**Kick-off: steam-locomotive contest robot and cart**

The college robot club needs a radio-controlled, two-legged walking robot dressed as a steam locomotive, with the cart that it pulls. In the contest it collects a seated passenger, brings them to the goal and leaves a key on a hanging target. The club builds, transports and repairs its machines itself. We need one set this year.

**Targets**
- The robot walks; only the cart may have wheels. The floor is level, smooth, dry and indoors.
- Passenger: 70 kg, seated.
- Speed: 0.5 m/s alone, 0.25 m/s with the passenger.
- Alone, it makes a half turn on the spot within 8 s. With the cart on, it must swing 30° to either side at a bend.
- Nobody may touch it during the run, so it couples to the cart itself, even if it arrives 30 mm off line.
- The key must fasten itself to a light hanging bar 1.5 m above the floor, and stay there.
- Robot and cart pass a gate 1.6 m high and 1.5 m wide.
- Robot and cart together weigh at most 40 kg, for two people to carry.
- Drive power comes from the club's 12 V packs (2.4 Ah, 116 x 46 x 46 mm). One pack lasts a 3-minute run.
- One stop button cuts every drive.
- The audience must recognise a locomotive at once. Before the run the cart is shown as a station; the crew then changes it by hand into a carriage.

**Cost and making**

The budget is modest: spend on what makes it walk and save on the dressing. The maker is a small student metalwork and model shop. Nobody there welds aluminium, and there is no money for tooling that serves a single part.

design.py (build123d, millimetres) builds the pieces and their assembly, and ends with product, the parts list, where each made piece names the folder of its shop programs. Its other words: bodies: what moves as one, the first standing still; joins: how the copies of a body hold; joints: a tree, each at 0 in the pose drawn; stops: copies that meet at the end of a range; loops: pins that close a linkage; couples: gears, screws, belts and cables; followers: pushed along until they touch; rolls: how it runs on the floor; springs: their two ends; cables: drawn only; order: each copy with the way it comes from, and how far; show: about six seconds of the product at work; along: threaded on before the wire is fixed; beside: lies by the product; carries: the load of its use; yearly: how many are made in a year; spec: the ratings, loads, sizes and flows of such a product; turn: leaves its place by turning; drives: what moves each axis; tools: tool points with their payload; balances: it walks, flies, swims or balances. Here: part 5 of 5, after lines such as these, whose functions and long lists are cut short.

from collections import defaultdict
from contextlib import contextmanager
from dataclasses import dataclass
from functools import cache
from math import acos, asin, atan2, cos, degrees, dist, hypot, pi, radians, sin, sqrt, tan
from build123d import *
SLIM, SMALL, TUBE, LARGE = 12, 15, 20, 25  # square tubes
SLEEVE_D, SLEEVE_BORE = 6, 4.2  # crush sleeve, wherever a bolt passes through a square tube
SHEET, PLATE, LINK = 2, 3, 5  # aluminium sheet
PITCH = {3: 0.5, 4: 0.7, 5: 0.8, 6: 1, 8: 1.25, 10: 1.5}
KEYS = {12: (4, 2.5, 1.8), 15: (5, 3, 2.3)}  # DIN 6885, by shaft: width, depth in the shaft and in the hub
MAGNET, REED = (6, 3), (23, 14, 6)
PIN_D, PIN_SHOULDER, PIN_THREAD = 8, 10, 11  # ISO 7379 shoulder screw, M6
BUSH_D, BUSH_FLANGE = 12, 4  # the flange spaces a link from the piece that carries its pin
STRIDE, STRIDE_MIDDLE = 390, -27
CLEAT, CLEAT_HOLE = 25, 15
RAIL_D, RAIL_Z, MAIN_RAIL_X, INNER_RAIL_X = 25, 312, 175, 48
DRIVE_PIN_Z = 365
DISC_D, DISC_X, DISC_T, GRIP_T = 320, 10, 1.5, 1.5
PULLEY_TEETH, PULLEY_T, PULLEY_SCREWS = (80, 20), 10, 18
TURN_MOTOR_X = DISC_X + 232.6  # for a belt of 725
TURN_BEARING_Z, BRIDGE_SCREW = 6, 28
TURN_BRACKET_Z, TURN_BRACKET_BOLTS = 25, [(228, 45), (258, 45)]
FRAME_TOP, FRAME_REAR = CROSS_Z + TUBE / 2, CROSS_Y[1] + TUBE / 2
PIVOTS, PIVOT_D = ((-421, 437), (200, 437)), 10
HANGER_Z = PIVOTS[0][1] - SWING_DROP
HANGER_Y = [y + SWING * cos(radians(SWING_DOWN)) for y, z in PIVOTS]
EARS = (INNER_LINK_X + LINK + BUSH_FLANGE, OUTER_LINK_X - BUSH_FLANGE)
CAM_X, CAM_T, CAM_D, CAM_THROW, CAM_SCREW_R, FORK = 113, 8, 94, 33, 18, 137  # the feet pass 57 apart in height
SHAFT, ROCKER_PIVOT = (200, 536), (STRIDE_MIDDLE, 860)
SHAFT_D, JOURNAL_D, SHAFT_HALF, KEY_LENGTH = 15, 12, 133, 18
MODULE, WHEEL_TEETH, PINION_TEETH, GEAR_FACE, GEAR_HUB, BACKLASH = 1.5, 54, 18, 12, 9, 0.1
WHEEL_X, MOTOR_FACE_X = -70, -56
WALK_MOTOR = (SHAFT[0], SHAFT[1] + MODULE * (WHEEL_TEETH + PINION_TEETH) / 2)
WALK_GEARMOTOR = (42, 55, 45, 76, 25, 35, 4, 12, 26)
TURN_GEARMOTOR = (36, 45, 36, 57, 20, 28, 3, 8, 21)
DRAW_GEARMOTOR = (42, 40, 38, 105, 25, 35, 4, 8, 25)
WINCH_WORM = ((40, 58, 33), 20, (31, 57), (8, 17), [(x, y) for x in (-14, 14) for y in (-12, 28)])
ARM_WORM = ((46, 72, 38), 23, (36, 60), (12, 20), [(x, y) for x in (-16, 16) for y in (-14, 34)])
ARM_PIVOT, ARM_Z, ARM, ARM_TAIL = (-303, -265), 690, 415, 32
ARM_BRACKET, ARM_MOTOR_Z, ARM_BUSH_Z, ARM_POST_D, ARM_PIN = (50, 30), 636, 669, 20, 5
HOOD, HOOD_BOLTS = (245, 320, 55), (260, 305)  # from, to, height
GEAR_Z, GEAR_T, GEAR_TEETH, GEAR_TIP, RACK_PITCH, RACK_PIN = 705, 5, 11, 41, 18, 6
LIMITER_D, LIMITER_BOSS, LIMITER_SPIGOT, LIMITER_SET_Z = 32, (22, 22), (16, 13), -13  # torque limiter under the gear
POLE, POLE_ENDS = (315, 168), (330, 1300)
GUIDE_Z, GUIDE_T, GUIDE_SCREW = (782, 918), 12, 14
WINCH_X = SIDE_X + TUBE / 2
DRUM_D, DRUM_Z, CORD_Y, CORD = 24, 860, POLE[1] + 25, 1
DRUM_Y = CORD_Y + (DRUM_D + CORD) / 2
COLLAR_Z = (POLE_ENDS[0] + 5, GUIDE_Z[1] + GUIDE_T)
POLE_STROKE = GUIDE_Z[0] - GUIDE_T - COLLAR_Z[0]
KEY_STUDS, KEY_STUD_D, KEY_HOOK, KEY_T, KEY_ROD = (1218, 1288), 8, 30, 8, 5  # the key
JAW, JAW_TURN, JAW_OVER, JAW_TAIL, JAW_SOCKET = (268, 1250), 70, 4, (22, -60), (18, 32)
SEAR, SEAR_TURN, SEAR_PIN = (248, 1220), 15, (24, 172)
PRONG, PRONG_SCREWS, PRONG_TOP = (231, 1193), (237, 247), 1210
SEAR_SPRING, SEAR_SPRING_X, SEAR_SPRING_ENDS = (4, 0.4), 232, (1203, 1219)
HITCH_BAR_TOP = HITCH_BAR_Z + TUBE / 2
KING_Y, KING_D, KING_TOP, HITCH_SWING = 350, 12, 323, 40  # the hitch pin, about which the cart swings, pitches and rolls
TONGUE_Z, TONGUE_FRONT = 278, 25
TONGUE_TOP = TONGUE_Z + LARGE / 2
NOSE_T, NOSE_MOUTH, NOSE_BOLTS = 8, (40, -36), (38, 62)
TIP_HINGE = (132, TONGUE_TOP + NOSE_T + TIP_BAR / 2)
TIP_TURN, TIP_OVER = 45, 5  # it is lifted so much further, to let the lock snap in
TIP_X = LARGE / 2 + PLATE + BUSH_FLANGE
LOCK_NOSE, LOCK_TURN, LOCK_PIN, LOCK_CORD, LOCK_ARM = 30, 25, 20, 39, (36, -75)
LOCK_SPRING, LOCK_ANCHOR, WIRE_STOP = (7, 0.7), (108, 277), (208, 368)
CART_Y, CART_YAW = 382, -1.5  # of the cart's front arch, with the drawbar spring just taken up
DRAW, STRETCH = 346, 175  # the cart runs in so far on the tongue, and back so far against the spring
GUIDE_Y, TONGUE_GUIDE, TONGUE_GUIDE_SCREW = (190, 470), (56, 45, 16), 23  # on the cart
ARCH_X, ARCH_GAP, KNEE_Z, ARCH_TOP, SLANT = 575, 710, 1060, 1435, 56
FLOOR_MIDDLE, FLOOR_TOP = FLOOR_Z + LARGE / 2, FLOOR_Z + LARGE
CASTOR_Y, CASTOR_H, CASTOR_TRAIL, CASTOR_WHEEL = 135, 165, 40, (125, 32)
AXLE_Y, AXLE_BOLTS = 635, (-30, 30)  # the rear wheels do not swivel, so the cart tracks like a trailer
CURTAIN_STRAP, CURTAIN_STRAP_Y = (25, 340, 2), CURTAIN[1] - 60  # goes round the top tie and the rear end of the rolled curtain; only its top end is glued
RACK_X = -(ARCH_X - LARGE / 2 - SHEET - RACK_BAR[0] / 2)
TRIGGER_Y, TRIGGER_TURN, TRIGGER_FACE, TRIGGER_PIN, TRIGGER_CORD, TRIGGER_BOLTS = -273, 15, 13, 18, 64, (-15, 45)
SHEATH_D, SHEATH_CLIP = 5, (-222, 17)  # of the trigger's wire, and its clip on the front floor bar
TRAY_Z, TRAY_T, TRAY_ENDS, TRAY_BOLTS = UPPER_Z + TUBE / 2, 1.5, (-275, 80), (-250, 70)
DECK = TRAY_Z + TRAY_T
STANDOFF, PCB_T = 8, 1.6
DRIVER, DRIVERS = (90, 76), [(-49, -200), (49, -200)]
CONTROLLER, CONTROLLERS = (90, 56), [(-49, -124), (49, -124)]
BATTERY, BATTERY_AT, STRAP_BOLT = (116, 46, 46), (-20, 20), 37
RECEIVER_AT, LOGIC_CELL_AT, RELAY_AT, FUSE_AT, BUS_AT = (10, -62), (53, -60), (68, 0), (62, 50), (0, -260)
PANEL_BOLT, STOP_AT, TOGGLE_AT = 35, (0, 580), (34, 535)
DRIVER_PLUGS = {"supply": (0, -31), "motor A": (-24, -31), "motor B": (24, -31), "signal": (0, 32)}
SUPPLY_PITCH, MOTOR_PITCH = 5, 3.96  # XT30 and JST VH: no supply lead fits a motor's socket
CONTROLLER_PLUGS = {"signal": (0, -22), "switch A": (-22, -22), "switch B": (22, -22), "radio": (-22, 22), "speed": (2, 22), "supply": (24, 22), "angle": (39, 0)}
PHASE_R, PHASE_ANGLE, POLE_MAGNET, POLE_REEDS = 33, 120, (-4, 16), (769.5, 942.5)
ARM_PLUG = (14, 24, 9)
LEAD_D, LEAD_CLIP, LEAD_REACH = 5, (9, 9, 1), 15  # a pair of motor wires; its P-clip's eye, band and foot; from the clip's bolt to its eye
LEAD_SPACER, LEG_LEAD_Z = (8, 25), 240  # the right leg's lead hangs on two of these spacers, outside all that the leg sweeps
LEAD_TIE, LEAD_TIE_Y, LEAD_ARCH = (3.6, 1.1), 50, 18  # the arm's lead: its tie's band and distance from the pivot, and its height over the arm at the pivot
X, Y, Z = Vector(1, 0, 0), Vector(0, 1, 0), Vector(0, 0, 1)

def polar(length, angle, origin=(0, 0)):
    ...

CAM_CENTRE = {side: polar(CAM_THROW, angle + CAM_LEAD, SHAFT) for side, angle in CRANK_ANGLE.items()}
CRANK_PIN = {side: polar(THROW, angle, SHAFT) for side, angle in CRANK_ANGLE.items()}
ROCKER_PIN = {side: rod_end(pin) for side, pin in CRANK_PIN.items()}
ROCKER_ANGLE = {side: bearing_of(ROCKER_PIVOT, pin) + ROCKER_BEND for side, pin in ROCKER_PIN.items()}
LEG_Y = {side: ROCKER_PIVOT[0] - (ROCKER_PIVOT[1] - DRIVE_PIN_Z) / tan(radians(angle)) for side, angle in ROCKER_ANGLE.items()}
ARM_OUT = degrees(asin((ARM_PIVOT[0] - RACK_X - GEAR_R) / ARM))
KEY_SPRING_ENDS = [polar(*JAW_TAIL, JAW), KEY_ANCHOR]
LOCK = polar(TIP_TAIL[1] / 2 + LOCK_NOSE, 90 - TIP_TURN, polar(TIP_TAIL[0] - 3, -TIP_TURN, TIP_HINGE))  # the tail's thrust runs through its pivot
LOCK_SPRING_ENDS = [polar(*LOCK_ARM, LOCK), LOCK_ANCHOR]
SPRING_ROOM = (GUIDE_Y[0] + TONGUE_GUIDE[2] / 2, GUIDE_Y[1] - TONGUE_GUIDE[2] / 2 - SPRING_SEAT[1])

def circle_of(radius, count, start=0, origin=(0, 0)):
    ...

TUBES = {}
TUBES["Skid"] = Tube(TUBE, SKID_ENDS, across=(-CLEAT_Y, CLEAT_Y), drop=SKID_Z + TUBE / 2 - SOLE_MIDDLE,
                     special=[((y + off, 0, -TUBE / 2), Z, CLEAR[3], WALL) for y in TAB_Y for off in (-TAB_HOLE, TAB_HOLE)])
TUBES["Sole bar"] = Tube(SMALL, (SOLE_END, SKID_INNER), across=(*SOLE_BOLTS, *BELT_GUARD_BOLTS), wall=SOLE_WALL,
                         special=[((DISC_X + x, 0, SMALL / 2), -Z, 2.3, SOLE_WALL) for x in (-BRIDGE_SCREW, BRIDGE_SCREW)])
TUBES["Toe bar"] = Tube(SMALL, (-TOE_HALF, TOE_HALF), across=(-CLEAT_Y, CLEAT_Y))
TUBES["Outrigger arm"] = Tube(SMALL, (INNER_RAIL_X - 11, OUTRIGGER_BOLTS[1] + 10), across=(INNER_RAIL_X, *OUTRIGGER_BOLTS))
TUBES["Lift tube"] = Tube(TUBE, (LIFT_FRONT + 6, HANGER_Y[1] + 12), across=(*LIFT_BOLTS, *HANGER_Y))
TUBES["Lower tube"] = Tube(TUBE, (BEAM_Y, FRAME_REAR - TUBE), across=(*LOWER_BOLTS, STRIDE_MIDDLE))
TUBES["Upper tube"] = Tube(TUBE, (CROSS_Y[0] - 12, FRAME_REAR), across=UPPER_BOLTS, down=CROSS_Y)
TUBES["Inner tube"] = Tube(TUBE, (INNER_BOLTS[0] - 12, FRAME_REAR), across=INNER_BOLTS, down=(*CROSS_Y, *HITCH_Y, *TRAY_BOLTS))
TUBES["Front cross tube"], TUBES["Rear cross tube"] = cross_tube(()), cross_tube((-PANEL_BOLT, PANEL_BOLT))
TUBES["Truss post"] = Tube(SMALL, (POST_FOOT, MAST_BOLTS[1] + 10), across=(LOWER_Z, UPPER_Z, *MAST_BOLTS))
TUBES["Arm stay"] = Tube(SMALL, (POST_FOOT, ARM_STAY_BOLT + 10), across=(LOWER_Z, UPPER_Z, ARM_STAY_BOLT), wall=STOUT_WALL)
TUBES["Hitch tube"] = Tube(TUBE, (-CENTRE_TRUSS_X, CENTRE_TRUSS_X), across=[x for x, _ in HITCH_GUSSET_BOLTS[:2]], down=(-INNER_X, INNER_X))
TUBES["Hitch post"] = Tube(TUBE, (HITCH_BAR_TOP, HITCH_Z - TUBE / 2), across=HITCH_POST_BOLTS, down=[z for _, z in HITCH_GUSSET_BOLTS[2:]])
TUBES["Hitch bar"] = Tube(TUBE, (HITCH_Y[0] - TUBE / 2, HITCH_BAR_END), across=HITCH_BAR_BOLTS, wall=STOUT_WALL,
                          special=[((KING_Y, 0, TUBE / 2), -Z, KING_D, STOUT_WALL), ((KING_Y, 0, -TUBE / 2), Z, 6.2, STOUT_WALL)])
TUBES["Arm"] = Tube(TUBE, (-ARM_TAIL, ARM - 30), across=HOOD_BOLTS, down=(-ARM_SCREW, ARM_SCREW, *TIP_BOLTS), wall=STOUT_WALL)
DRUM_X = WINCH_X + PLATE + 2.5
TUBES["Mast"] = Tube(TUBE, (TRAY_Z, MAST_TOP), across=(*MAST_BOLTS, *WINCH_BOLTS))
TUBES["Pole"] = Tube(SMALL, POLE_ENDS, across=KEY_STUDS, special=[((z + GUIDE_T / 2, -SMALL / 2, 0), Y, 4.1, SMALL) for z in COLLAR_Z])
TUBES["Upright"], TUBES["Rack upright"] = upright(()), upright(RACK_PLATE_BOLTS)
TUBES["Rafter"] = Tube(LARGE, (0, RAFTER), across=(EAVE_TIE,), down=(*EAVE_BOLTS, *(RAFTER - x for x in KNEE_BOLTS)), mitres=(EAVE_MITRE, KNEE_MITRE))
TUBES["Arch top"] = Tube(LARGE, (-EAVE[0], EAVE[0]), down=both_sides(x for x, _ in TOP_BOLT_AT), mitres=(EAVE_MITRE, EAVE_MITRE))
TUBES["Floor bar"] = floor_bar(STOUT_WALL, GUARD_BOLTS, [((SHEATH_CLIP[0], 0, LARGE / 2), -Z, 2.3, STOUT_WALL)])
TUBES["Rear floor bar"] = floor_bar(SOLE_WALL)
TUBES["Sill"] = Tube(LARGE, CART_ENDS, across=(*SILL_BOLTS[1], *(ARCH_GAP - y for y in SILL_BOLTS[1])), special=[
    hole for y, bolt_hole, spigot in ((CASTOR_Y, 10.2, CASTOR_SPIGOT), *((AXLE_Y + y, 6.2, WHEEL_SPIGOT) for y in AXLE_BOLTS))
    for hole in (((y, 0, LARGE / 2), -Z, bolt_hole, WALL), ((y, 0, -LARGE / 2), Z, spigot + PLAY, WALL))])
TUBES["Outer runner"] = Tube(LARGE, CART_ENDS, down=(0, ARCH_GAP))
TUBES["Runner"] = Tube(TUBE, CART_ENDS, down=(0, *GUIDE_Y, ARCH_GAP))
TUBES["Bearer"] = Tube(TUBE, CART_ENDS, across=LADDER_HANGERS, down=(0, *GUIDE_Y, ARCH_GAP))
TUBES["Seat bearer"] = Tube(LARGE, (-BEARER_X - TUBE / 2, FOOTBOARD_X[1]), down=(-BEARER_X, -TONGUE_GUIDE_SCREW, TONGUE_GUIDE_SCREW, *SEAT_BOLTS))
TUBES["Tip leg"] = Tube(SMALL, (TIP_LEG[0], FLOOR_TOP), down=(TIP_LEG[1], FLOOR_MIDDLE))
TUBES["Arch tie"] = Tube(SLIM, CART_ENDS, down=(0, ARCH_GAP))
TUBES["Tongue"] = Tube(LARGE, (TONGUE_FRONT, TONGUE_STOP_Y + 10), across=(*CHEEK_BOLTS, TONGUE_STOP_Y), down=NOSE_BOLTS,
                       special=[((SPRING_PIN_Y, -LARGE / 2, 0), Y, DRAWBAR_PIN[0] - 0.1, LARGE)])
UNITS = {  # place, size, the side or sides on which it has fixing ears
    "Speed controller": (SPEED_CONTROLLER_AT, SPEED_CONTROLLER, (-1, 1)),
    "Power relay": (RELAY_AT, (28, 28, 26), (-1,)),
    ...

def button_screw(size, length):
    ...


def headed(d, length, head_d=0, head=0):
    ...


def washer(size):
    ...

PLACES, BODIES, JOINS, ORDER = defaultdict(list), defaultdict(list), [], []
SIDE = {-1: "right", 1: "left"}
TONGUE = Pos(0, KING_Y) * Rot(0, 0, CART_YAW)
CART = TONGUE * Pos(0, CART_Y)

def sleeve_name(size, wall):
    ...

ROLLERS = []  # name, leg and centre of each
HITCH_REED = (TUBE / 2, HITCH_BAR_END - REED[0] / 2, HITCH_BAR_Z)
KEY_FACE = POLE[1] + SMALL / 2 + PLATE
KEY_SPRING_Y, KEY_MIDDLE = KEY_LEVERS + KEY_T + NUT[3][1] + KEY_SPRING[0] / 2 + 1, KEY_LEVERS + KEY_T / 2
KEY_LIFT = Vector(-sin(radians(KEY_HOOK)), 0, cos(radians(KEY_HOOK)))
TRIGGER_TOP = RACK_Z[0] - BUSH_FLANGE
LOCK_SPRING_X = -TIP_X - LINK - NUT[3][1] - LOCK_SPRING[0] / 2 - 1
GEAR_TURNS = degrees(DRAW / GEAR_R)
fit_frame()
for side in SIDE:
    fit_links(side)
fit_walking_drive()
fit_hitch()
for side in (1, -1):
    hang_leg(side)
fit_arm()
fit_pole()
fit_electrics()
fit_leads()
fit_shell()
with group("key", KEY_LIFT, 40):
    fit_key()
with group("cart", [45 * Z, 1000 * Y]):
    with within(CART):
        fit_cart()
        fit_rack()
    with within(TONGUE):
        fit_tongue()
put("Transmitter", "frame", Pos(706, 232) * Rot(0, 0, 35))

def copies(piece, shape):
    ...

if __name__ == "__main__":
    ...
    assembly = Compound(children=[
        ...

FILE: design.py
        *copies("Screw M4x20", button_screw(4, 20)),  # Screw M4x20
        *copies("Screw M4x25", button_screw(4, 25)),  # Screw M4x25
        *copies("Screw M4x30", button_screw(4, 30)),  # Screw M4x30
        *copies("Screw M4x35", button_screw(4, 35)),  # Screw M4x35
        *copies("Screw M4x40", button_screw(4, 40)),  # Screw M4x40
        *copies("Screw M4x45", button_screw(4, 45)),  # Screw M4x45
        *copies("Screw M5x8", button_screw(5, 8)),  # Screw M5x8
        *copies("Screw M5x12", button_screw(5, 12)),  # Screw M5x12
        *copies("Screw M5x16", button_screw(5, 16)),  # Screw M5x16
        *copies("Screw M6x12", button_screw(6, 12)),  # Screw M6x12
        *copies("Set screw M4x6", headed(4, 6)),  # Set screw M4x6
        *copies("Set screw M4x10", headed(4, 10)),  # Set screw M4x10
        *copies("Set screw M5x5", headed(5, 5)),  # Set screw M5x5
        *copies("Set screw M5x6", headed(5, 6)),  # Set screw M5x6
        *copies("Set screw M5x12", headed(5, 12)),  # Set screw M5x12
        *copies("Washer M4", washer(4)),  # Washer M4
        *copies("Washer M8", washer(8)),  # Washer M8
    ])


# ================================================================ product
AL_6063, AL_6061, AL_5052 = "aluminium 6063-T6", "aluminium 6061-T6", "aluminium 5052-H32"
GLOSS_BLACK, GOLD = "#0c0c0e plastic", "#c9a952"
MADE = {  # (material, finish): pieces
    (AL_6063, "aluminium"): ["Skid", "Toe bar", "Cleat", "Outrigger arm", "Lift tube", "Axle spacer", "Lower tube", "Upper tube", "Inner tube", "Front cross tube",
                             "Rear cross tube", "Hitch tube", "Arm motor bracket", "Arm bush bracket", "Mast", "Pole", "Upright", "Rack upright", "Rafter", "Arch top",
                             "Outer runner", "Arch tie", "Tongue", "Main rail", "Inner rail", "Truss post", "Hitch post", "Hitch bar", "Tip leg"],
    (AL_6063, "black paint"): ["Arm"],
    (AL_6063, "#4a443c paint"): ["Ladder rail"],
    (AL_6061, "aluminium"): ["Sole bar", "Sill", "Floor bar", "Rear floor bar", "Runner", "Bearer", "Seat bearer", "Arm stay", "Skid tab", "Ankle plate", "Notch doubler", "Outrigger plate", "Outrigger tie", "Plate pulley",
                              "Bridge", "Cross head", "Swing link", "Yoke bar", "Pivot rod", "Bearing housing", "Shaft spacer", "Connecting rod", "Motor plate", "Motor post",
                              "Side truss", "Centre truss", "Beam stay", "Hitch gusset", "Hitch plate", "Arm post", "Arm tip plate", "Draw gear", "Winch plate", "Drum", "Key plate",
                              "Key hub", "Key stud", "Eave gusset", "Foot gusset", "Sill gusset", "Curtain hook", "Castor spacer", "Wheel spacer", "Ladder hanger", "Upper rack bar",
                              "Lower rack bar", "Rack plate", "Trigger lever", "Coupling cheek", "Coupling bar", "Coupling rod", "Frame lock", "Tray", "Switch panel"],
    (AL_6061, "#7d838c paint"): ["Turning plate"],
    (AL_6061, "black paint"): ["Knee strap"],
    (AL_5052, "aluminium"): ["Leg web", "Leg brace", "Turn motor bracket", "Lift end plate", "Bulkhead", "Truss web", "Trigger plate"],
    ("ABS", "black plastic"): ["Arm hood", "Battery strap", "Belt guard"],
    ("aluminium 7075-T6", "aluminium"): ["Gear wheel", "Rocker axle", "Rocker", "Crank", "Follower link", "Leg plate", "Rack pin"],
    ("steel C45", "blackened steel"): ["Main shaft", "Pinion", "Plate pivot", "Hitch pin"],
    ("brass C360", "brass"): ["Rod bush", "Pin bush", "Arm bush"],
    ("spring steel", "steel"): ["Key spring", "Sear spring", "Lock spring", "Drawbar spring"],
    ("acetal (POM)", "white plastic"): ["Slide block", "Main roller", "Inner roller", "Cam", "Rocker hub", "Tongue guide", "Tongue nose", "Tongue stop", "Spring seat", "Pole guide", "Pole collar"],
    ("acrylic", "clear"): ["Key sear", "Key rod", "Prong block"],
    ("acrylic", "#e6d21e plastic"): ["Lamp lens"],
    ("acrylic", "#8c8c94 plastic"): ["Cab window"],
    ("acrylic", "#27305e paint"): ["Head mark"],
    ("acrylic", f"{GOLD} paint"): ["Number frame", "Head mark rim", "Door stem", "Door handles", "Handwheel"],
    ("foam", GLOSS_BLACK): ["Boiler", "Dome", "Boiler former", "Chimney", "Chimney cap", "Lamp", "Number plate", "Head mark boss", "Smoke deflector", "Deflector rib", "Cab front",
                            "Running board", "Rear fender", "Side skirt", "Front beam", "Arm cover"],
    ("foam", f"{GOLD} plastic"): ["Wheel motif"],
    ("foam", "#e9dfae plastic"): ["Sleeper"],
    ("rubber NR", "#a8401e plastic"): ["Toe pad", "Thin toe pad"],
    ("rubber NR", "black rubber"): ["Tab grip", "Thin tab grip", "Plate grip", "Battery pad", "Arm buffer", "Hook liner"],
    ("fabric", "#5e3d30 plastic"): ["Curtain"],
    ("PVC", "#a08a62 plastic"): ["Curtain pipe"],
    ("plywood", "birch"): ["Seat", "Footboard", "Toe guard"],
    ("FR4", "green plastic"): ["Driver board", "Controller board"],
}


def unit(name, finish, grams, material="steel", **more):
    return {"bought": name, "finish": finish, "material": material, "grams": grams, **more}


def tapped_face(places, size):
    return [{"male": False, "d": size, "pitch": PITCH[size], "from": [*at, 0], "to": [*at, -8]} for at in places]


def gearmotor(piece, name, finish, grams, places, size):
    return {piece: unit(name, finish, grams, threads=tapped_face(places, size)), f"{piece} shaft": unit(name, "steel", 12)}


def face_holes(motor):
    return circle_of(motor[5] / 2, 4, 45), motor[6]


CASTOR, FIXED_CASTOR = "swivel castor, 125 nylon wheel, M10 stem, 60 kg", "fixed castor, 125 nylon wheel, two-hole plate, 60 kg"
LIMITER = "friction torque limiter 32, bore 8, 1 to 4 N m, set to 2.8 N m"
BOUGHT = {
    **{piece: {"bought": "ISO7380 " + piece.split()[-1]} for piece in PLACES if piece.startswith("Screw")},
    **{piece: {"bought": "ISO4762 " + piece.split()[-1]} for piece in PLACES if piece.startswith("Cap screw")},
    **{piece: {"bought": "ISO10642 " + piece.split()[-1]} for piece in PLACES if piece.startswith("Countersunk")},
    **{piece: {"bought": "ISO4026 " + piece.split()[-1]} for piece in PLACES if piece.startswith("Set screw")},
    **{piece: {"bought": "ISO4032 " + piece.split()[-1]} for piece in PLACES if piece.startswith("Nut")},
    "Washer M4": unit("large washer ISO 7093 M4", "zinc steel", 0.8),
    "Washer M8": {"bought": "ISO7089 M8"},
    **{f"{piece} {ring} ring": {"bought": f"BEARING {size}"} for piece, size in (("Main bearing", 6001), ("Plate bearing", 688)) for ring in ("inner", "outer")},
    **{piece: {"bought": "ISO10511 " + piece.split()[-1]} for piece in PLACES if piece.startswith("Lock nut")},
    **{piece: {"bought": "CLINCH " + piece.split()[-1]} for piece in PLACES if piece.startswith("Clinch nut")},
    **{piece: {"bought": "ISO2338 " + piece.split()[-1]} for piece in PLACES if piece.startswith("Dowel")},
    **{sleeve_name(size, wall): unit(f"plain aluminium spacer {SLEEVE_D} x {SLEEVE_BORE} x {size - wall}", "aluminium", round(0.039 * (size - wall), 2), "aluminium")
       for size, wall in sorted({(tube.size, tube.wall) for tube in TUBES.values()})},
    "Hardened pin": unit("hardened parallel pin ISO 8734 5x40", "steel", 6.2),
    "Drawbar pin": unit("hardened parallel pin ISO 8734 5x35", "steel", 5.4),
    "Needle bearing": unit("drawn-cup needle bearing HK0509, 5 x 9 x 9, 2 kN static", "steel", 2),
    "Tapping screw": {"bought": "TAPPING 2.9x6.5"},
    "E-clip": {"bought": "DIN6799 9"},
    "Standoff": {"bought": f"STANDOFF M3x{STANDOFF}"},
    **{f"Key {w}x{w}": unit(f"parallel key DIN 6885 A {w}x{w}x{KEY_LENGTH}", "steel", round(0.135 * w * w, 1)) for w, _, _ in KEYS.values()},
    "Shoulder screw": unit("shoulder screw ISO 7379 8x10 M6", "blackened steel", 11,
                           threads=[{"male": True, "d": 6, "pitch": 1, "from": [0, 0, -PIN_SHOULDER], "to": [0, 0, -PIN_SHOULDER - PIN_THREAD]}]),
    **gearmotor("Walking motor", "planetary gear motor 775, 12 V 200 W, 84:1, 135 rpm, 8 N m, keyed shaft", "zinc steel", 860, *face_holes(WALK_GEARMOTOR)),
    **gearmotor("Turning motor", "planetary gear motor 555, 12 V 15 W, 264:1, 21 rpm, 3 N m", "zinc steel", 360, *face_holes(TURN_GEARMOTOR)),
    **gearmotor("Draw motor", "planetary gear motor, 12 V 25 W, 104:1, 45 rpm, 2.5 N m", "black paint", 480, *face_holes(DRAW_GEARMOTOR)),
    **gearmotor("Arm motor", "worm gear motor, 12 V 25 W, 4 rpm, 20 N m, self-locking, cross-drilled shaft with a 5 V absolute angle sensor", "black paint", 560, ARM_WORM[4], 4),
    **gearmotor("Winch motor", "worm gear motor 5840, 12 V 20 W, 160 rpm, 0.8 N m, self-locking", "zinc steel", 340, WINCH_WORM[4], 4),
    "Limiter hub": unit(LIMITER, "blackened steel", 60, threads=[
        {"male": False, "d": 5, "pitch": 0.8, "from": [LIMITER_BOSS[0] / 2, 0, LIMITER_SET_Z], "to": [DRAW_GEARMOTOR[7] / 2, 0, LIMITER_SET_Z]},
        {"male": True, "d": LIMITER_SPIGOT[0], "pitch": 1, "from": [0, 0, GEAR_T], "to": [0, 0, LIMITER_SPIGOT[1]]}]),
    "Limiter nut": unit(LIMITER, "blackened steel", 20, threads=[{"male": False, "d": LIMITER_SPIGOT[0], "pitch": 1, "from": [0, 0, 0], "to": [0, 0, 7]}]),
    "Motor pulley": unit("timing pulley HTD 5M, 20 teeth, bore 8", "aluminium", 25, "aluminium",
                         threads=[{"male": False, "d": 4, "pitch": 0.7, "from": [*polar(10, a), PULLEY_T + 4.5], "to": [*polar(4, a), PULLEY_T + 4.5]} for a in (0, 90)]),
    "Timing belt": unit("timing belt HTD 725-5M-9", "black rubber", 26, "rubber"),
    "Glide tape": unit("self-adhesive PTFE glide strip 15 x 0.9", "white plastic", 7, "PTFE"),
    "Castor stem": unit(CASTOR, "zinc steel", 70, threads=[{"male": True, "d": 10, "pitch": 1.5, "from": [0, 0, 0], "to": [0, 0, 78]}]),
    "Castor fork": unit(CASTOR, "zinc steel", 170),
    "Castor wheel": unit(CASTOR, "#e4e2d8 plastic", 150, "PA6"),
    "Fixed castor fork": unit(FIXED_CASTOR, "zinc steel", 160),
    "Fixed castor wheel": unit(FIXED_CASTOR, "#e4e2d8 plastic", 150, "PA6"),
    "Drive battery": unit("nickel-cadmium battery pack 12 V 2.4 Ah, 10 sub-C cells, 40 A, with a keyed 2-pole socket", "#2a4f9e plastic", 620, "PVC"),
    "Logic cell holder": unit("9 V block battery in its holder", "black plastic", 60, "ABS"),
    "Speed controller": unit("brushed motor speed controller 12 V 60 A, radio-control input", "#30343a plastic", 90, "ABS"),
    "Receiver": unit("radio-control receiver, 6 channels, 5 V, with fail-safe", "black plastic", 15, "ABS"),
    "Power relay": unit("power relay 12 V coil with suppressor, 40 A", "black plastic", 35, "PA6"),
    "Fuse holder": unit("holder with two mini blade fuses, 30 A and 1 A", "#b02a1e plastic", 20, "PA6"),
    "Terminal block": unit("terminal block, 2 poles of 4 ways, 40 A, two ways with mini blade fuses of 10 A", "#d8d4c4 plastic", 45, "PA6"),
    "Stop button": unit("latching emergency stop button 22 mm", "#c0281e plastic", 30, "PA6",
                        threads=[{"male": True, "d": 22, "pitch": 1, "from": [0, 0, 0], "to": [0, 0, -14]}]),
    "Stop contacts": unit("contact block for a 22 mm stop switch, 1 NC, 6 A", "black plastic", 25, "PA6",
                          threads=[{"male": False, "d": 22, "pitch": 1, "from": [0, 0, -SHEET], "to": [0, 0, -16]}]),
    "Reed switch": unit("self-adhesive reed switch, normally open, 0.5 A", "white plastic", 3, "ABS"),
    "Cable clip": unit("nylon P-clip for a 5 mm cable", "white plastic", 0.5, "PA6"),
    "Lead clip": unit(f"lined steel P-clip for a {LEAD_D} mm cable, band {LEAD_CLIP[1]}, M4 hole", "zinc steel", 2),
    "Lead spacer": unit(f"plain aluminium spacer {LEAD_SPACER[0]} x {SLEEVE_BORE} x {LEAD_SPACER[1]}", "aluminium", 2.5, "aluminium"),
    "Cable tie": unit(f"nylon cable tie {LEAD_TIE[0]} x 140", "black plastic", 0.5, "PA6"),
    "Curtain strap": unit(f"back-to-back hook-and-loop strap {CURTAIN_STRAP[0]} x {CURTAIN_STRAP[1]}", "#5e3d30 plastic", 4, "PA6"),
    "Magnet": {"bought": "MAGNET 6x3"},
    "Motor plug": unit("keyed 2-pole plug and socket, 15 A", "white plastic", 4, "PA6"),
    "Logic switch": unit("miniature toggle switch, on-off, 3 A", "chrome", 5, "PA6",
                         threads=[{"male": True, "d": 6, "pitch": 0.75, "from": [0, 0, -SHEET], "to": [0, 0, 6]}]),
    "Switch nut": {"bought": "ISO4035 M6x0.75"},
    "Transmitter": unit("radio-control transmitter, 6 channels", "#3a3a3e plastic", 500, "ABS"),
}


def hinge(name, on, at, axis, moves=None, **more):
    return {"name": name, "type": "hinge", "on": on, "moves": moves or name, "at": at, "axis": axis, **more}


def on_cart(*at):
    return (CART * Pos(*at)).position


def on_tongue(*at):
    return (TONGUE * Pos(*at)).position


CART_X, CART_AHEAD = (on_cart(*way) - on_cart(0, 0, 0) for way in (X, -Y))
JOINTS = [
    hinge("walk", "frame", (0, *SHAFT), X),
    hinge("walk motor", "frame", (WHEEL_X, *WALK_MOTOR), X),
]
LOOPS = []
for side, name in SIDE.items():
    links_x, rod_x = side * sum(EARS) / 2, side * (SHAFT_HALF + BUSH_FLANGE + LINK / 2)
    JOINTS += [
        hinge(f"{name} rod", "walk", (rod_x, *CRANK_PIN[side]), X),
        hinge(f"{name} rocker", "frame", (side * (SHAFT_HALF - LINK), *ROCKER_PIVOT), X),
        hinge(f"{name} lift", "frame", (links_x, *PIVOTS[1]), X, f"{name} rear links"),
        hinge(f"{name} front links", "frame", (links_x, *PIVOTS[0]), X),
        hinge(f"{name} lift frame", f"{name} rear links", (links_x, HANGER_Y[1], HANGER_Z), X),
        {"name": f"{name} swing", "type": "slide", "on": f"{name} lift frame", "moves": f"{name} leg", "at": (side * MAIN_RAIL_X, LEG_Y[side], RAIL_Z), "axis": -side * Y, "range": [-6, STRIDE + 6]},
    ]
    LOOPS += [
        {"between": [f"{name} rod", f"{name} rocker"], "at": (rod_x, *ROCKER_PIN[side]), "axis": X},
        {"between": [f"{name} front links", f"{name} lift frame"], "at": (links_x, HANGER_Y[0], HANGER_Z), "axis": X},
        {"between": [f"{name} rocker", f"{name} leg"], "type": "slot", "at": (side * (SHAFT_HALF - LINK / 2), LEG_Y[side], DRIVE_PIN_Z), "axis": X,
         "along": (0, *polar(1, ROCKER_ANGLE[side]))},
        {"between": [f"{name} rear links", "walk"], "type": "slot", "at": (side * (CAM_X + CAM_T / 2), *CAM_CENTRE[side]), "axis": X, "along": Z},
    ]
JOINTS += [
    hinge("turn", "right leg", (-DISC_X, LEG_Y[-1], TURN_BEARING_Z + 2), Z),
    hinge("turn motor", "right leg", (-TURN_MOTOR_X, LEG_Y[-1], TURN_BRACKET_Z), Z),
    hinge("arm", "frame", (*ARM_PIVOT, ARM_BUSH_Z), Z, range=[0, 60]),
    hinge("gear", "arm", (ARM_PIVOT[0], ARM_PIVOT[1] + ARM, ARM_Z), Z),
    {"name": "pole", "type": "slide", "on": "frame", "moves": "pole", "at": (*POLE, DRUM_Z), "axis": Z, "range": [0, POLE_STROKE]},
    hinge("drum", "frame", (DRUM_X, DRUM_Y, DRUM_Z), X),
    {"name": "key", "type": "slide", "on": "pole", "moves": "key", "at": (POLE[0], KEY_FACE - PLATE / 2, KEY_STUDS[1]), "axis": KEY_LIFT, "range": [0, 130], "comes_out": True},
    hinge("sear", "key", (SEAR[0], KEY_MIDDLE, SEAR[1]), -Y, range=[0, SEAR_TURN], holds_by=["Key sear-1", "Key hub-1"]),
    hinge("jaw", "key", (JAW[0], KEY_MIDDLE, JAW[1]), -Y, range=[-JAW_OVER, JAW_TURN], after={"sear": SEAR_TURN}, holds_by=["Key sear-1", "Key hub-1"]),
    {"name": "hitch", "type": "turn-slide", "on": "frame", "moves": "tongue", "at": (0, KING_Y, TONGUE_TOP + NOSE_T / 2), "axis": Z, "lifts_off": True,
     "range": {"turn": [-CART_YAW - HITCH_SWING, HITCH_SWING - CART_YAW], "slide": [HITCH_BAR_TOP - TONGUE_TOP, KING_TOP - TONGUE_TOP]}},
    {"name": "draw", "type": "slide", "on": "tongue", "moves": "cart", "at": on_cart(0, sum(GUIDE_Y) / 2, TONGUE_Z), "axis": CART_AHEAD, "range": [-STRETCH, DRAW], "after": {"hitch.turn": -CART_YAW}},
    {"name": "spring seat", "type": "slide", "on": "cart", "moves": "spring seat", "at": on_cart(0, SPRING_ROOM[1], TONGUE_Z), "axis": CART_AHEAD, "range": [0, STRETCH]},
    hinge("trigger", "cart", on_cart(RACK_X, TRIGGER_Y, TRIGGER_TOP), Z, range=[0, TRIGGER_TURN]),
    hinge("lock", "tongue", on_tongue(-TIP_X, *LOCK), CART_X, range=[0, LOCK_TURN]),
    hinge("coupling frame", "tongue", on_tongue(0, *TIP_HINGE), -CART_X, range=[0, TIP_TURN + TIP_OVER], after={"trigger": TRIGGER_TURN}, holds_by=["Frame lock-1", "Coupling bar-1"]),
    *(hinge(name, leg, at, X) for name, leg, at in ROLLERS),
]
for side, name in SIDE.items():
    JOINTS += [hinge(f"{name} castor", "cart", on_cart(side * ARCH_X, CASTOR_Y, CASTOR_H - 8), Z),
               hinge(f"{name} castor wheel", f"{name} castor", on_cart(side * ARCH_X, CASTOR_Y + CASTOR_TRAIL, CASTOR_WHEEL[0] / 2), CART_X),
               hinge(f"{name} rear wheel", "cart", on_cart(side * ARCH_X, AXLE_Y, CASTOR_WHEEL[0] / 2), CART_X)]


def spring(piece, bodies, ends):
    return {"copy": f"{piece}-1", **{word: [body, at] for word, body, at in zip(("from", "to"), bodies, ends)}}


SPRINGS = [
    spring("Key spring", ("jaw", "key"), [(x, KEY_SPRING_Y, z) for x, z in KEY_SPRING_ENDS]),
    spring("Sear spring", ("key", "sear"), [(SEAR_SPRING_X, KEY_MIDDLE, z) for z in SEAR_SPRING_ENDS]),
    spring("Lock spring", ("lock", "tongue"), [on_tongue(LOCK_SPRING_X, *at) for at in LOCK_SPRING_ENDS]),
    spring("Drawbar spring", ("cart", "spring seat"), [on_cart(0, y, TONGUE_Z) for y in SPRING_ROOM]),
]

def cable(d, finish, *points):
    """A point is (x, y, z) on the frame, or (body, (x, y, z)), or (body, (x, y, z), way) where the cable runs a given way."""
    points = [at if isinstance(tuple(at)[0], str) else ("frame", at) for at in points]
    places = [Vector(at[1]) for at in points]
    ways = [(after - before).normalized() for before, after in zip([places[0], *places], [*places[1:], places[-1]])]
    return {"d": d, "finish": finish, "through": [[body, place, given[0] if given else way] for (body, _, *given), place, way in zip(points, places, ways)]}


def pair(d, starts, ends, *points, twist=()):
    """A red and a black wire side by side, each between its own terminals; they wind round each other along the points in `twist`."""
    def beside(k, at, hand):
        body, place, *way = at if isinstance(at[0], str) else ("frame", at)
        return body, Vector(place) + hand * 0.55 * d * (Vector(*polar(1, 90 * k)) if at in twist else Vector(0.7, 0.7, 0.7)), *way
    return [cable(d, finish, start, *(beside(k, at, hand) for k, at in enumerate(points)), end)
            for hand, finish, start, end in zip((1, -1), (RED, BLACK), starts, ends)]


def terminals(at, way, gap, body="frame"):
    return [(body, Vector(at) + hand * gap / 2 * way) for hand in (1, -1)]


def driver(n, plug, up=0):
    return Vector(*DRIVERS[n], TRAY_Z + STANDOFF + PCB_T + up) + Vector(DRIVER_PLUGS[plug])


def controller(n, plug, up=0):
    return Vector(*CONTROLLERS[n], TRAY_Z + STANDOFF + PCB_T + up) + Vector(CONTROLLER_PLUGS[plug])


def on_unit(name, x=0, y=0, up=0):
    at, size, _ = UNITS[name]
    return at[0] + x, at[1] + y, DECK + size[2] + up


def jumper(d, finish, start, end, over):
    """From the top of one unit to the top of another, at that height in between."""
    start, end = Vector(start), Vector(end)
    between = lambda share: (*tuple(start + (end - start) * share)[:2], over)
    return cable(d, finish, start, between(0.2), between(0.8), end)


def from_driver(n, plug, side, lane):
    """Forward to the front cross tube, then out along it in front of the rocker."""
    x, y, _ = driver(n, plug)
    return terminals(driver(n, plug), X, MOTOR_PITCH), [(x, y - 6, 525 + lane), (x + side * 20, -268, 530 + lane), (side * 150, -270, 512 + lane), (side * 225, -268, 502 + lane)]


RED, BLACK, GREY = "#b0241c plastic", "black plastic", "#8a8a8a plastic"
HEAVY, LIGHT, THIN, SIGNAL = 3.6, 2.4, 1.6, 3  # outside diameters: 3.5 mm2, 1.25 mm2, 0.3 mm2, and multi-core
BATTERY_POLES = [(BATTERY_AT[0] + BATTERY[0] / 2 - 8, BATTERY_AT[1] + y, DECK + SHEET + BATTERY[2]) for y in (10, -10)]
RECEIVER_TOP = Vector(*RECEIVER_AT, DECK + 14)
STOP_BACK, TOGGLE_BACK = FRAME_REAR + SHEET - 42, FRAME_REAR + SHEET - 18
ARM_X, ARM_TIP_Y, ARM_TOP = ARM_PIVOT[0], ARM_PIVOT[1] + ARM, ARM_Z + TUBE / 2
PLUG_Y = [ARM_PIVOT[1] + sum(HOOD_BOLTS) / 2 + end * ARM_PLUG[1] / 2 for end in (-1, 1)]
worm_reach = lambda motor: motor[0][1] - motor[1] + motor[2][1] + 5
motor_length = lambda motor: motor[1] + motor[3] + 6
ARM_EYE, BODY_EYE, LEG_EYE = ((place * Pos(0, LEAD_REACH, LEAD_CLIP[0] / 2)).position for place in PLACES["Lead clip"])
# The turning motor's lead hangs free from the body's clip, at the middle of the stride, and rises into the leg's clip, which passes inside it.
# It hangs outside the lift tube, where no stride can drag it
HANGING = [("frame", BODY_EYE - 15 * k * Z) for k in range(9)] + [("frame", BODY_EYE - 135 * Z, -Z)]
LEG_LEAD = [("right leg", LEG_EYE - 15 * Z, Z), ("right leg", LEG_EYE + 5 * Z, Z),
            *(("right leg", LEG_EYE + Vector(at)) for at in ((8, 0, 26), (26, 0, 34), (45, 2, 22), (52, 8, -25))), ("right leg", (-TURN_MOTOR_X, LEG_Y[-1], 165))]
# The draw motor's lead arches free from its clip on the frame to its tie on the arm. It crosses the pivot's axis, so the swing only bends it
ARM_LEAD = [("frame", ARM_EYE - 15 * Z), ("frame", ARM_EYE + 5 * Z, Z), *(("frame", ARM_EYE + Vector(at)) for at in ((-2, -3, 35), (-11, -3, 56), (-24, 7, 66))),
            ("frame", (*ARM_PIVOT, ARM_TOP + LEAD_ARCH)), ("arm", (ARM_X, ARM_PIVOT[1] + LEAD_TIE_Y, ARM_TOP + LEAD_D / 2), Y)]
WIRE_X = -LARGE / 2 - PLATE - CLEAT_HOLE
# The sheath runs along the front floor bar, and stands in a loop from there to the tongue, which slides under it
SHEATH = [*(("cart", on_cart(*at)) for at in ((-602.5, -13, 660), (-602.5, 14, 648), (-600, 24, 560), (-585, 30, 420), (-535, 30, 330), (-450, 22, 262),
                                               *((SHEATH_CLIP[0] + x, SHEATH_CLIP[1], FLOOR_TOP + SHEATH_D / 2 + 1.5) for x in (-40, 0, 30)), (-130, 18, 290), (-110, 10, 400), (-95, -30, 540))),
          *(("tongue", on_tongue(WIRE_X + x, WIRE_STOP[0] + y, WIRE_STOP[1] + z)) for x, y, z in ((-25, 45, 190), (-3, 5, 80), (0, 0, SHEET - CLEAT_HOLE)))]

#   12 V: drive battery > 30 A fuse > power relay > terminal block > speed controller, and through 10 A each to the driver boards.
#   The stop button lies in the relay's coil circuit, which has the 1 A fuse, and so cuts every drive.
#   9 V, 0.2 A: logic cell > logic switch > both controller boards; controller 1 feeds the receiver with 5 V. Grounds meet through the signal cables.
#   Speed controller (60 A): walking motor, 18 A rated, limited to 28 A; commanded by controller 1, which ramps it up over 3 s.
#   Driver board 1 (6 A a channel, from controller 1): A turning motor, 3 A peak; B draw motor, 5 A peak.
#   Driver board 2 (from controller 2): A arm motor, 5 A peak; B winch motor, 4 A peak. The worms hold both without a brake.
#   Reed switches: leg phase and cart drawn in to controller 1; pole down and pole up to controller 2.
#   The arm's angle sensor (5 V, 0.1 degree) goes to controller 2, which slows the arm and stops it in mesh and at its buffer.
CABLES = [
    jumper(HEAVY, RED, BATTERY_POLES[0], on_unit("Fuse holder", y=8), 556),
    jumper(HEAVY, RED, on_unit("Fuse holder", y=-8), on_unit("Power relay", y=8), 535),
    cable(HEAVY, RED, on_unit("Power relay", y=-8), (66, -30, 548), (12, -130, 552), (12, -235, 548), on_unit("Terminal block", 6)),
    cable(HEAVY, BLACK, BATTERY_POLES[1], (26, -15, 554), (4, -130, 552), (-4, -235, 548), on_unit("Terminal block", -6)),
    cable(HEAVY, RED, on_unit("Terminal block", 14), (8, -235, 556), (-8, -130, 560), (-34, -90, 548), on_unit("Speed controller", 8, -20)),
    cable(HEAVY, BLACK, on_unit("Terminal block", -14), (-14, -235, 556), (-18, -130, 560), (-50, -90, 548), on_unit("Speed controller", -8, -20)),
    *(jumper(LIGHT, finish, on_unit("Terminal block", hand * (22 + 7 * n)), driver(n, "supply") - hand * SUPPLY_PITCH / 2 * X, 528 + 4 * n + hand)
      for n in (0, 1) for hand, finish in ((1, RED), (-1, BLACK))),
    cable(THIN, RED, on_unit("Fuse holder", 6, -8), (70, 75, 528), (40, 150, 516), (20, 235, 522), (6, 255, 566), (6, STOP_BACK, STOP_AT[1])),
    cable(THIN, RED, (-6, STOP_BACK, STOP_AT[1]), (-6, 255, 566), (14, 235, 520), (36, 150, 516), (76, 70, 532), (76, 20, 534), on_unit("Power relay", 8)),
    jumper(THIN, BLACK, on_unit("Power relay", -8), BATTERY_POLES[1], 550),
    cable(THIN, RED, on_unit("Logic cell holder", 6, 20), (84, -10, 536), (86, 90, 522), (50, 180, 516), (38, 270, 524), (38, TOGGLE_BACK, TOGGLE_AT[1])),
    cable(THIN, RED, (30, TOGGLE_BACK, TOGGLE_AT[1]), (30, 270, 524), (46, 180, 514), (88, 90, 518), (88, -40, 534), (76, -90, 530), controller(1, "supply") - 1.25 * X),
    jumper(THIN, BLACK, on_unit("Logic cell holder", -6, -20), controller(1, "supply") + 1.25 * X, 526),
    *(jumper(THIN, finish, controller(1, "supply") + x * X, controller(0, "supply") + x * X, 526 + 2 * x) for x, finish in ((-1.25, RED), (1.25, BLACK))),
    *(jumper(SIGNAL, GREY, RECEIVER_TOP + Vector(12 * n - 6, -16), controller(n, "radio"), 538 - 12 * n) for n in (0, 1)),
    *(jumper(SIGNAL, GREY, controller(n, "signal"), driver(n, "signal"), 528) for n in (0, 1)),
    jumper(SIGNAL, GREY, controller(0, "speed"), on_unit("Speed controller", 0, -24), 536),
    *pair(HEAVY, terminals(on_unit("Speed controller", 0, 20), X, 16), terminals((MOTOR_FACE_X + motor_length(WALK_GEARMOTOR), *WALK_MOTOR), Z, 24),
          (-35, -15, 562), (40, 80, 572), (88, 160, 590)),
]
start, way = from_driver(0, "motor A", -1, 0)
CABLES += pair(LIGHT, start, terminals((-TURN_MOTOR_X, LEG_Y[-1], TURN_BRACKET_Z + PLATE + motor_length(TURN_GEARMOTOR)), X, 24, "right leg"),
               *way, (-246, -235, 462), (-246, -90, 450), (-262, -50, 432), (-300, -42, 420), ("frame", BODY_EYE + 15 * Z, -Z), *HANGING, *LEG_LEAD, twist=HANGING)
start, way = from_driver(0, "motor B", -1, 6)
CABLES += pair(LIGHT, start, terminals((ARM_X, PLUG_Y[0], ARM_TOP + 4), X, 6, "arm"),
               *way, (-250, -275, 530), (-260, -286, 590), *ARM_LEAD, ("arm", (ARM_X, -140, 705)), ("arm", (ARM_X, -40, 705)))
CABLES += pair(LIGHT, terminals((ARM_X, PLUG_Y[1], ARM_TOP + 4), X, 6, "arm"),
               terminals((ARM_X, ARM_TIP_Y, ARM_Z - TUBE / 2 - PLATE - motor_length(DRAW_GEARMOTOR)), X, 24, "arm"),
               *(("arm", (ARM_X + x, y, z)) for x, y, z in ((0, 58, 707), (-17, 84, 700), (-14, 112, 650), (0, 120, 550), (0, 130, 514))))
start, way = from_driver(1, "motor A", -1, 12)
CABLES += pair(LIGHT, start, terminals((ARM_X, ARM_PIVOT[1] + worm_reach(ARM_WORM), ARM_MOTOR_Z - ARM_WORM[0][2] / 2), X, 18),
               *way, (-246, -200, 540), (-258, -140, 582), (-274, -122, 600), (-298, -130, 613))
start, way = from_driver(1, "motor B", 1, 0)
CABLES += pair(LIGHT, start, terminals((WINCH_X - WINCH_WORM[0][2] / 2, DRUM_Y, DRUM_Z - worm_reach(WINCH_WORM)), Y, 18),
               *way, (256, -230, 508), (254, 60, 508), (240, 122, 501), (246, 156, 520), (262, 168, 590), (278, 185, 690), (278, DRUM_Y, 735))
for plug, z, lane in zip(("switch A", "switch B"), POLE_REEDS, (0, 4)):
    x, y, _ = controller(1, plug)
    CABLES.append(cable(SIGNAL, GREY, (x, y, _), (x + 4, y - 12, 540 + lane), (88, -250, 542 + lane), (150, -276, 520 + lane), (235, -272, 514 + lane), (262, -230, 518 + lane),
                        (263, 80, 520 + lane), (264, 104, 590), (290, 106 - lane, 660), (300, 112 - lane, z - 25), (300, 140, z), (300, POLE[1] + POLE_MAGNET[1] - REED[1] / 2, z)))
CABLES += [
    cable(SIGNAL, GREY, controller(0, "switch A"), (-80, -135, 530), (-90, -60, 526), (-92, 100, 503), (-96, 165, 503), (-96, SHAFT[0] - REED[0] / 2, SHAFT[1] - PHASE_R)),
    cable(SIGNAL, GREY, controller(0, "switch B"), (-20, -135, 534), (-8, -40, 548), (10, 60, 548), (30, 140, 505), (34, 180, 470), (18, 200, 400), (16, 215, 320), (17, 235, 255),
          (16, 290, 246), Vector(HITCH_REED) + (REED[2] / 2, -REED[0] / 2, 0)),
    cable(SIGNAL, GREY, controller(1, "angle"), (84, -135, 545), (60, -235, 562), (-40, -272, 560), (-150, -276, 536), (-225, -268, 524), (-240, -200, 532), (-252, -160, 570), (-274, -158, 596),
          (-282, -185, 600), (ARM_X + 20, ARM_PIVOT[1] + ARM_WORM[0][1] - ARM_WORM[1], 602)),
    cable(CORD, "white plastic", ("drum", (POLE[0], *polar((DRUM_D + CORD) / 2, 160, (DRUM_Y, DRUM_Z)))), (POLE[0], CORD_Y, DRUM_Z), (POLE[0], CORD_Y, GUIDE_Z[0]),
          ("pole", (POLE[0], CORD_Y, COLLAR_Z[0]))),
    cable(SHEATH_D, BLACK, *SHEATH),
    cable(1.2, "steel", ("trigger", on_cart(RACK_X - TRIGGER_CORD, TRIGGER_Y, TRIGGER_TOP)), *SHEATH, ("lock", on_tongue(-TIP_X - LINK, LOCK[0] + LOCK_CORD, LOCK[1]))),
]


product = {
    "name": "Steam-locomotive walker with cart",
    "yearly": 1,
    "pieces": {**{piece: {"folder": piece.lower().replace(" ", "_"), "material": material, "finish": finish} for (material, finish), pieces in MADE.items() for piece in pieces}, **BOUGHT},
    "bodies": dict(BODIES),
    "joins": JOINS,
    "joints": JOINTS,
    "loops": LOOPS,
    "springs": SPRINGS,
    "stops": [
        {"joint": "arm", "at": 0, "between": ["Draw motor-1", "Arm buffer-1"]},
        {"joint": "draw", "at": DRAW, "between": ["Tongue guide-1", "Coupling cheek-1"]},
        {"joint": "draw", "at": -STRETCH, "between": ["Tongue guide-2", "Tongue stop-1"]},
    ],
    "followers": [{"joint": "spring seat", "between": ["Spring seat-1", "Drawbar pin-1"], "toward": -1}],
    "couples": [
        {"follows": "walk motor", "drive": "walk", "ratio": -WHEEL_TEETH / PINION_TEETH, "between": ["Pinion-1", "Gear wheel-1"]},
        {"follows": "turn motor", "drive": "turn", "between": ["Motor pulley-1", "Plate pulley-1"], "belt": "Timing belt-1"},
        {"follows": "drum", "drive": "pole", "ratio": -degrees(2 / (DRUM_D + CORD)), "cable": True},  # the drum winds the pole up, and its weight takes it down
        {"follows": "lock", "drive": "trigger", "ratio": LOCK_TURN / TRIGGER_TURN, "cable": True},  # the lock's spring keeps the wire taut
    ],
    # With a 70 kg rider, whose cart takes 25 N to roll: at 22 rpm (0.3 m/s) the drawbar spring keeps the pull under 65 N, and walking takes about 14 N m r.m.s.
    # The cart pivots on its rear wheels, 1020 behind the hitch pin: a turn takes 17 N there, and 8.4 N m at the plate with its glide strips.
    # The two "brakes" are self-locking worms
    "drives": [
        {"joint": "walk", "by": ["Walking motor-1", "Walking motor shaft-1"], "rated": 22.5, "peak": 36, "speed": 270},
        {"joint": "turn", "by": ["Turning motor-1", "Turning motor shaft-1"], "rated": 11.4, "peak": 20, "speed": 31},
        {"joint": "arm", "by": ["Arm motor-1", "Arm motor shaft-1"], "rated": 20, "peak": 45, "speed": 24, "brake": True},
        {"joint": "gear", "by": ["Draw motor-1", "Draw motor shaft-1"], "rated": 2.5, "peak": 2.8, "speed": 270},
        {"joint": "pole", "by": ["Winch motor-1", "Winch motor shaft-1"], "rated": 60, "peak": 120, "speed": 200, "brake": True},
    ],
    "tools": [{"on": "Key plate-1", "at": (PRONG[0] - 40, KEY_FACE, JAW[1]), "payload_kg": 0.2}],
    "balances": True,
    "rolls": {"along": -Y, "wheels": [[f"{name} {joint}", f"{piece}-{n}"] for joint, piece in (("castor wheel", "Castor wheel"), ("rear wheel", "Fixed castor wheel"))
                                      for n, name in enumerate(SIDE.values(), 1)]},
    "beside": ["Transmitter-1"],
    "carries": [{"on": ["Seat-1"], "newtons": 700}],
    "cables": CABLES,
    "order": ORDER,
    "show": [
        {"move": {"trigger": TRIGGER_TURN}, "seconds": 0.1},
        {"move": {"coupling frame": TIP_TURN}, "seconds": 0.3},
        {"move": {"trigger": 0, "hitch.turn": -CART_YAW, "arm": ARM_OUT}, "seconds": 0.6},
        {"move": {"draw": DRAW - 9, "gear": GEAR_TURNS * (1 - 9 / DRAW)}, "seconds": 1.2, "steady": True},
        {"move": {"draw": DRAW, "gear": GEAR_TURNS, "trigger": TRIGGER_TURN}, "seconds": 0.2, "steady": True},
        {"move": {"coupling frame": 0}, "seconds": 0.3},
        {"move": {"arm": ARM_OUT - 3}, "seconds": 0.2},
        {"move": {"walk": 180, "roll": STRIDE, "draw": 0}, "seconds": 0.8, "steady": True},
        {"move": {"walk": 450, "roll": 450 / 180 * STRIDE, "draw": -80, "arm": 0, "trigger": 0}, "seconds": 1.2, "steady": True},
        {"move": {"turn": 180, "hitch.turn": 25, "draw": 0}, "seconds": 1},
        {"move": {"walk": 720, "roll": 720 / 180 * STRIDE, "hitch.turn": -CART_YAW}, "seconds": 1.2, "steady": True},
        {"move": {"pole": POLE_STROKE}, "seconds": 1.2},
        {"move": {"sear": SEAR_TURN}, "seconds": 0.15},
        {"move": {"jaw": JAW_TURN}, "seconds": 0.15},
    ],
    "spec": {"grams": 28000, "volts": 12},
}
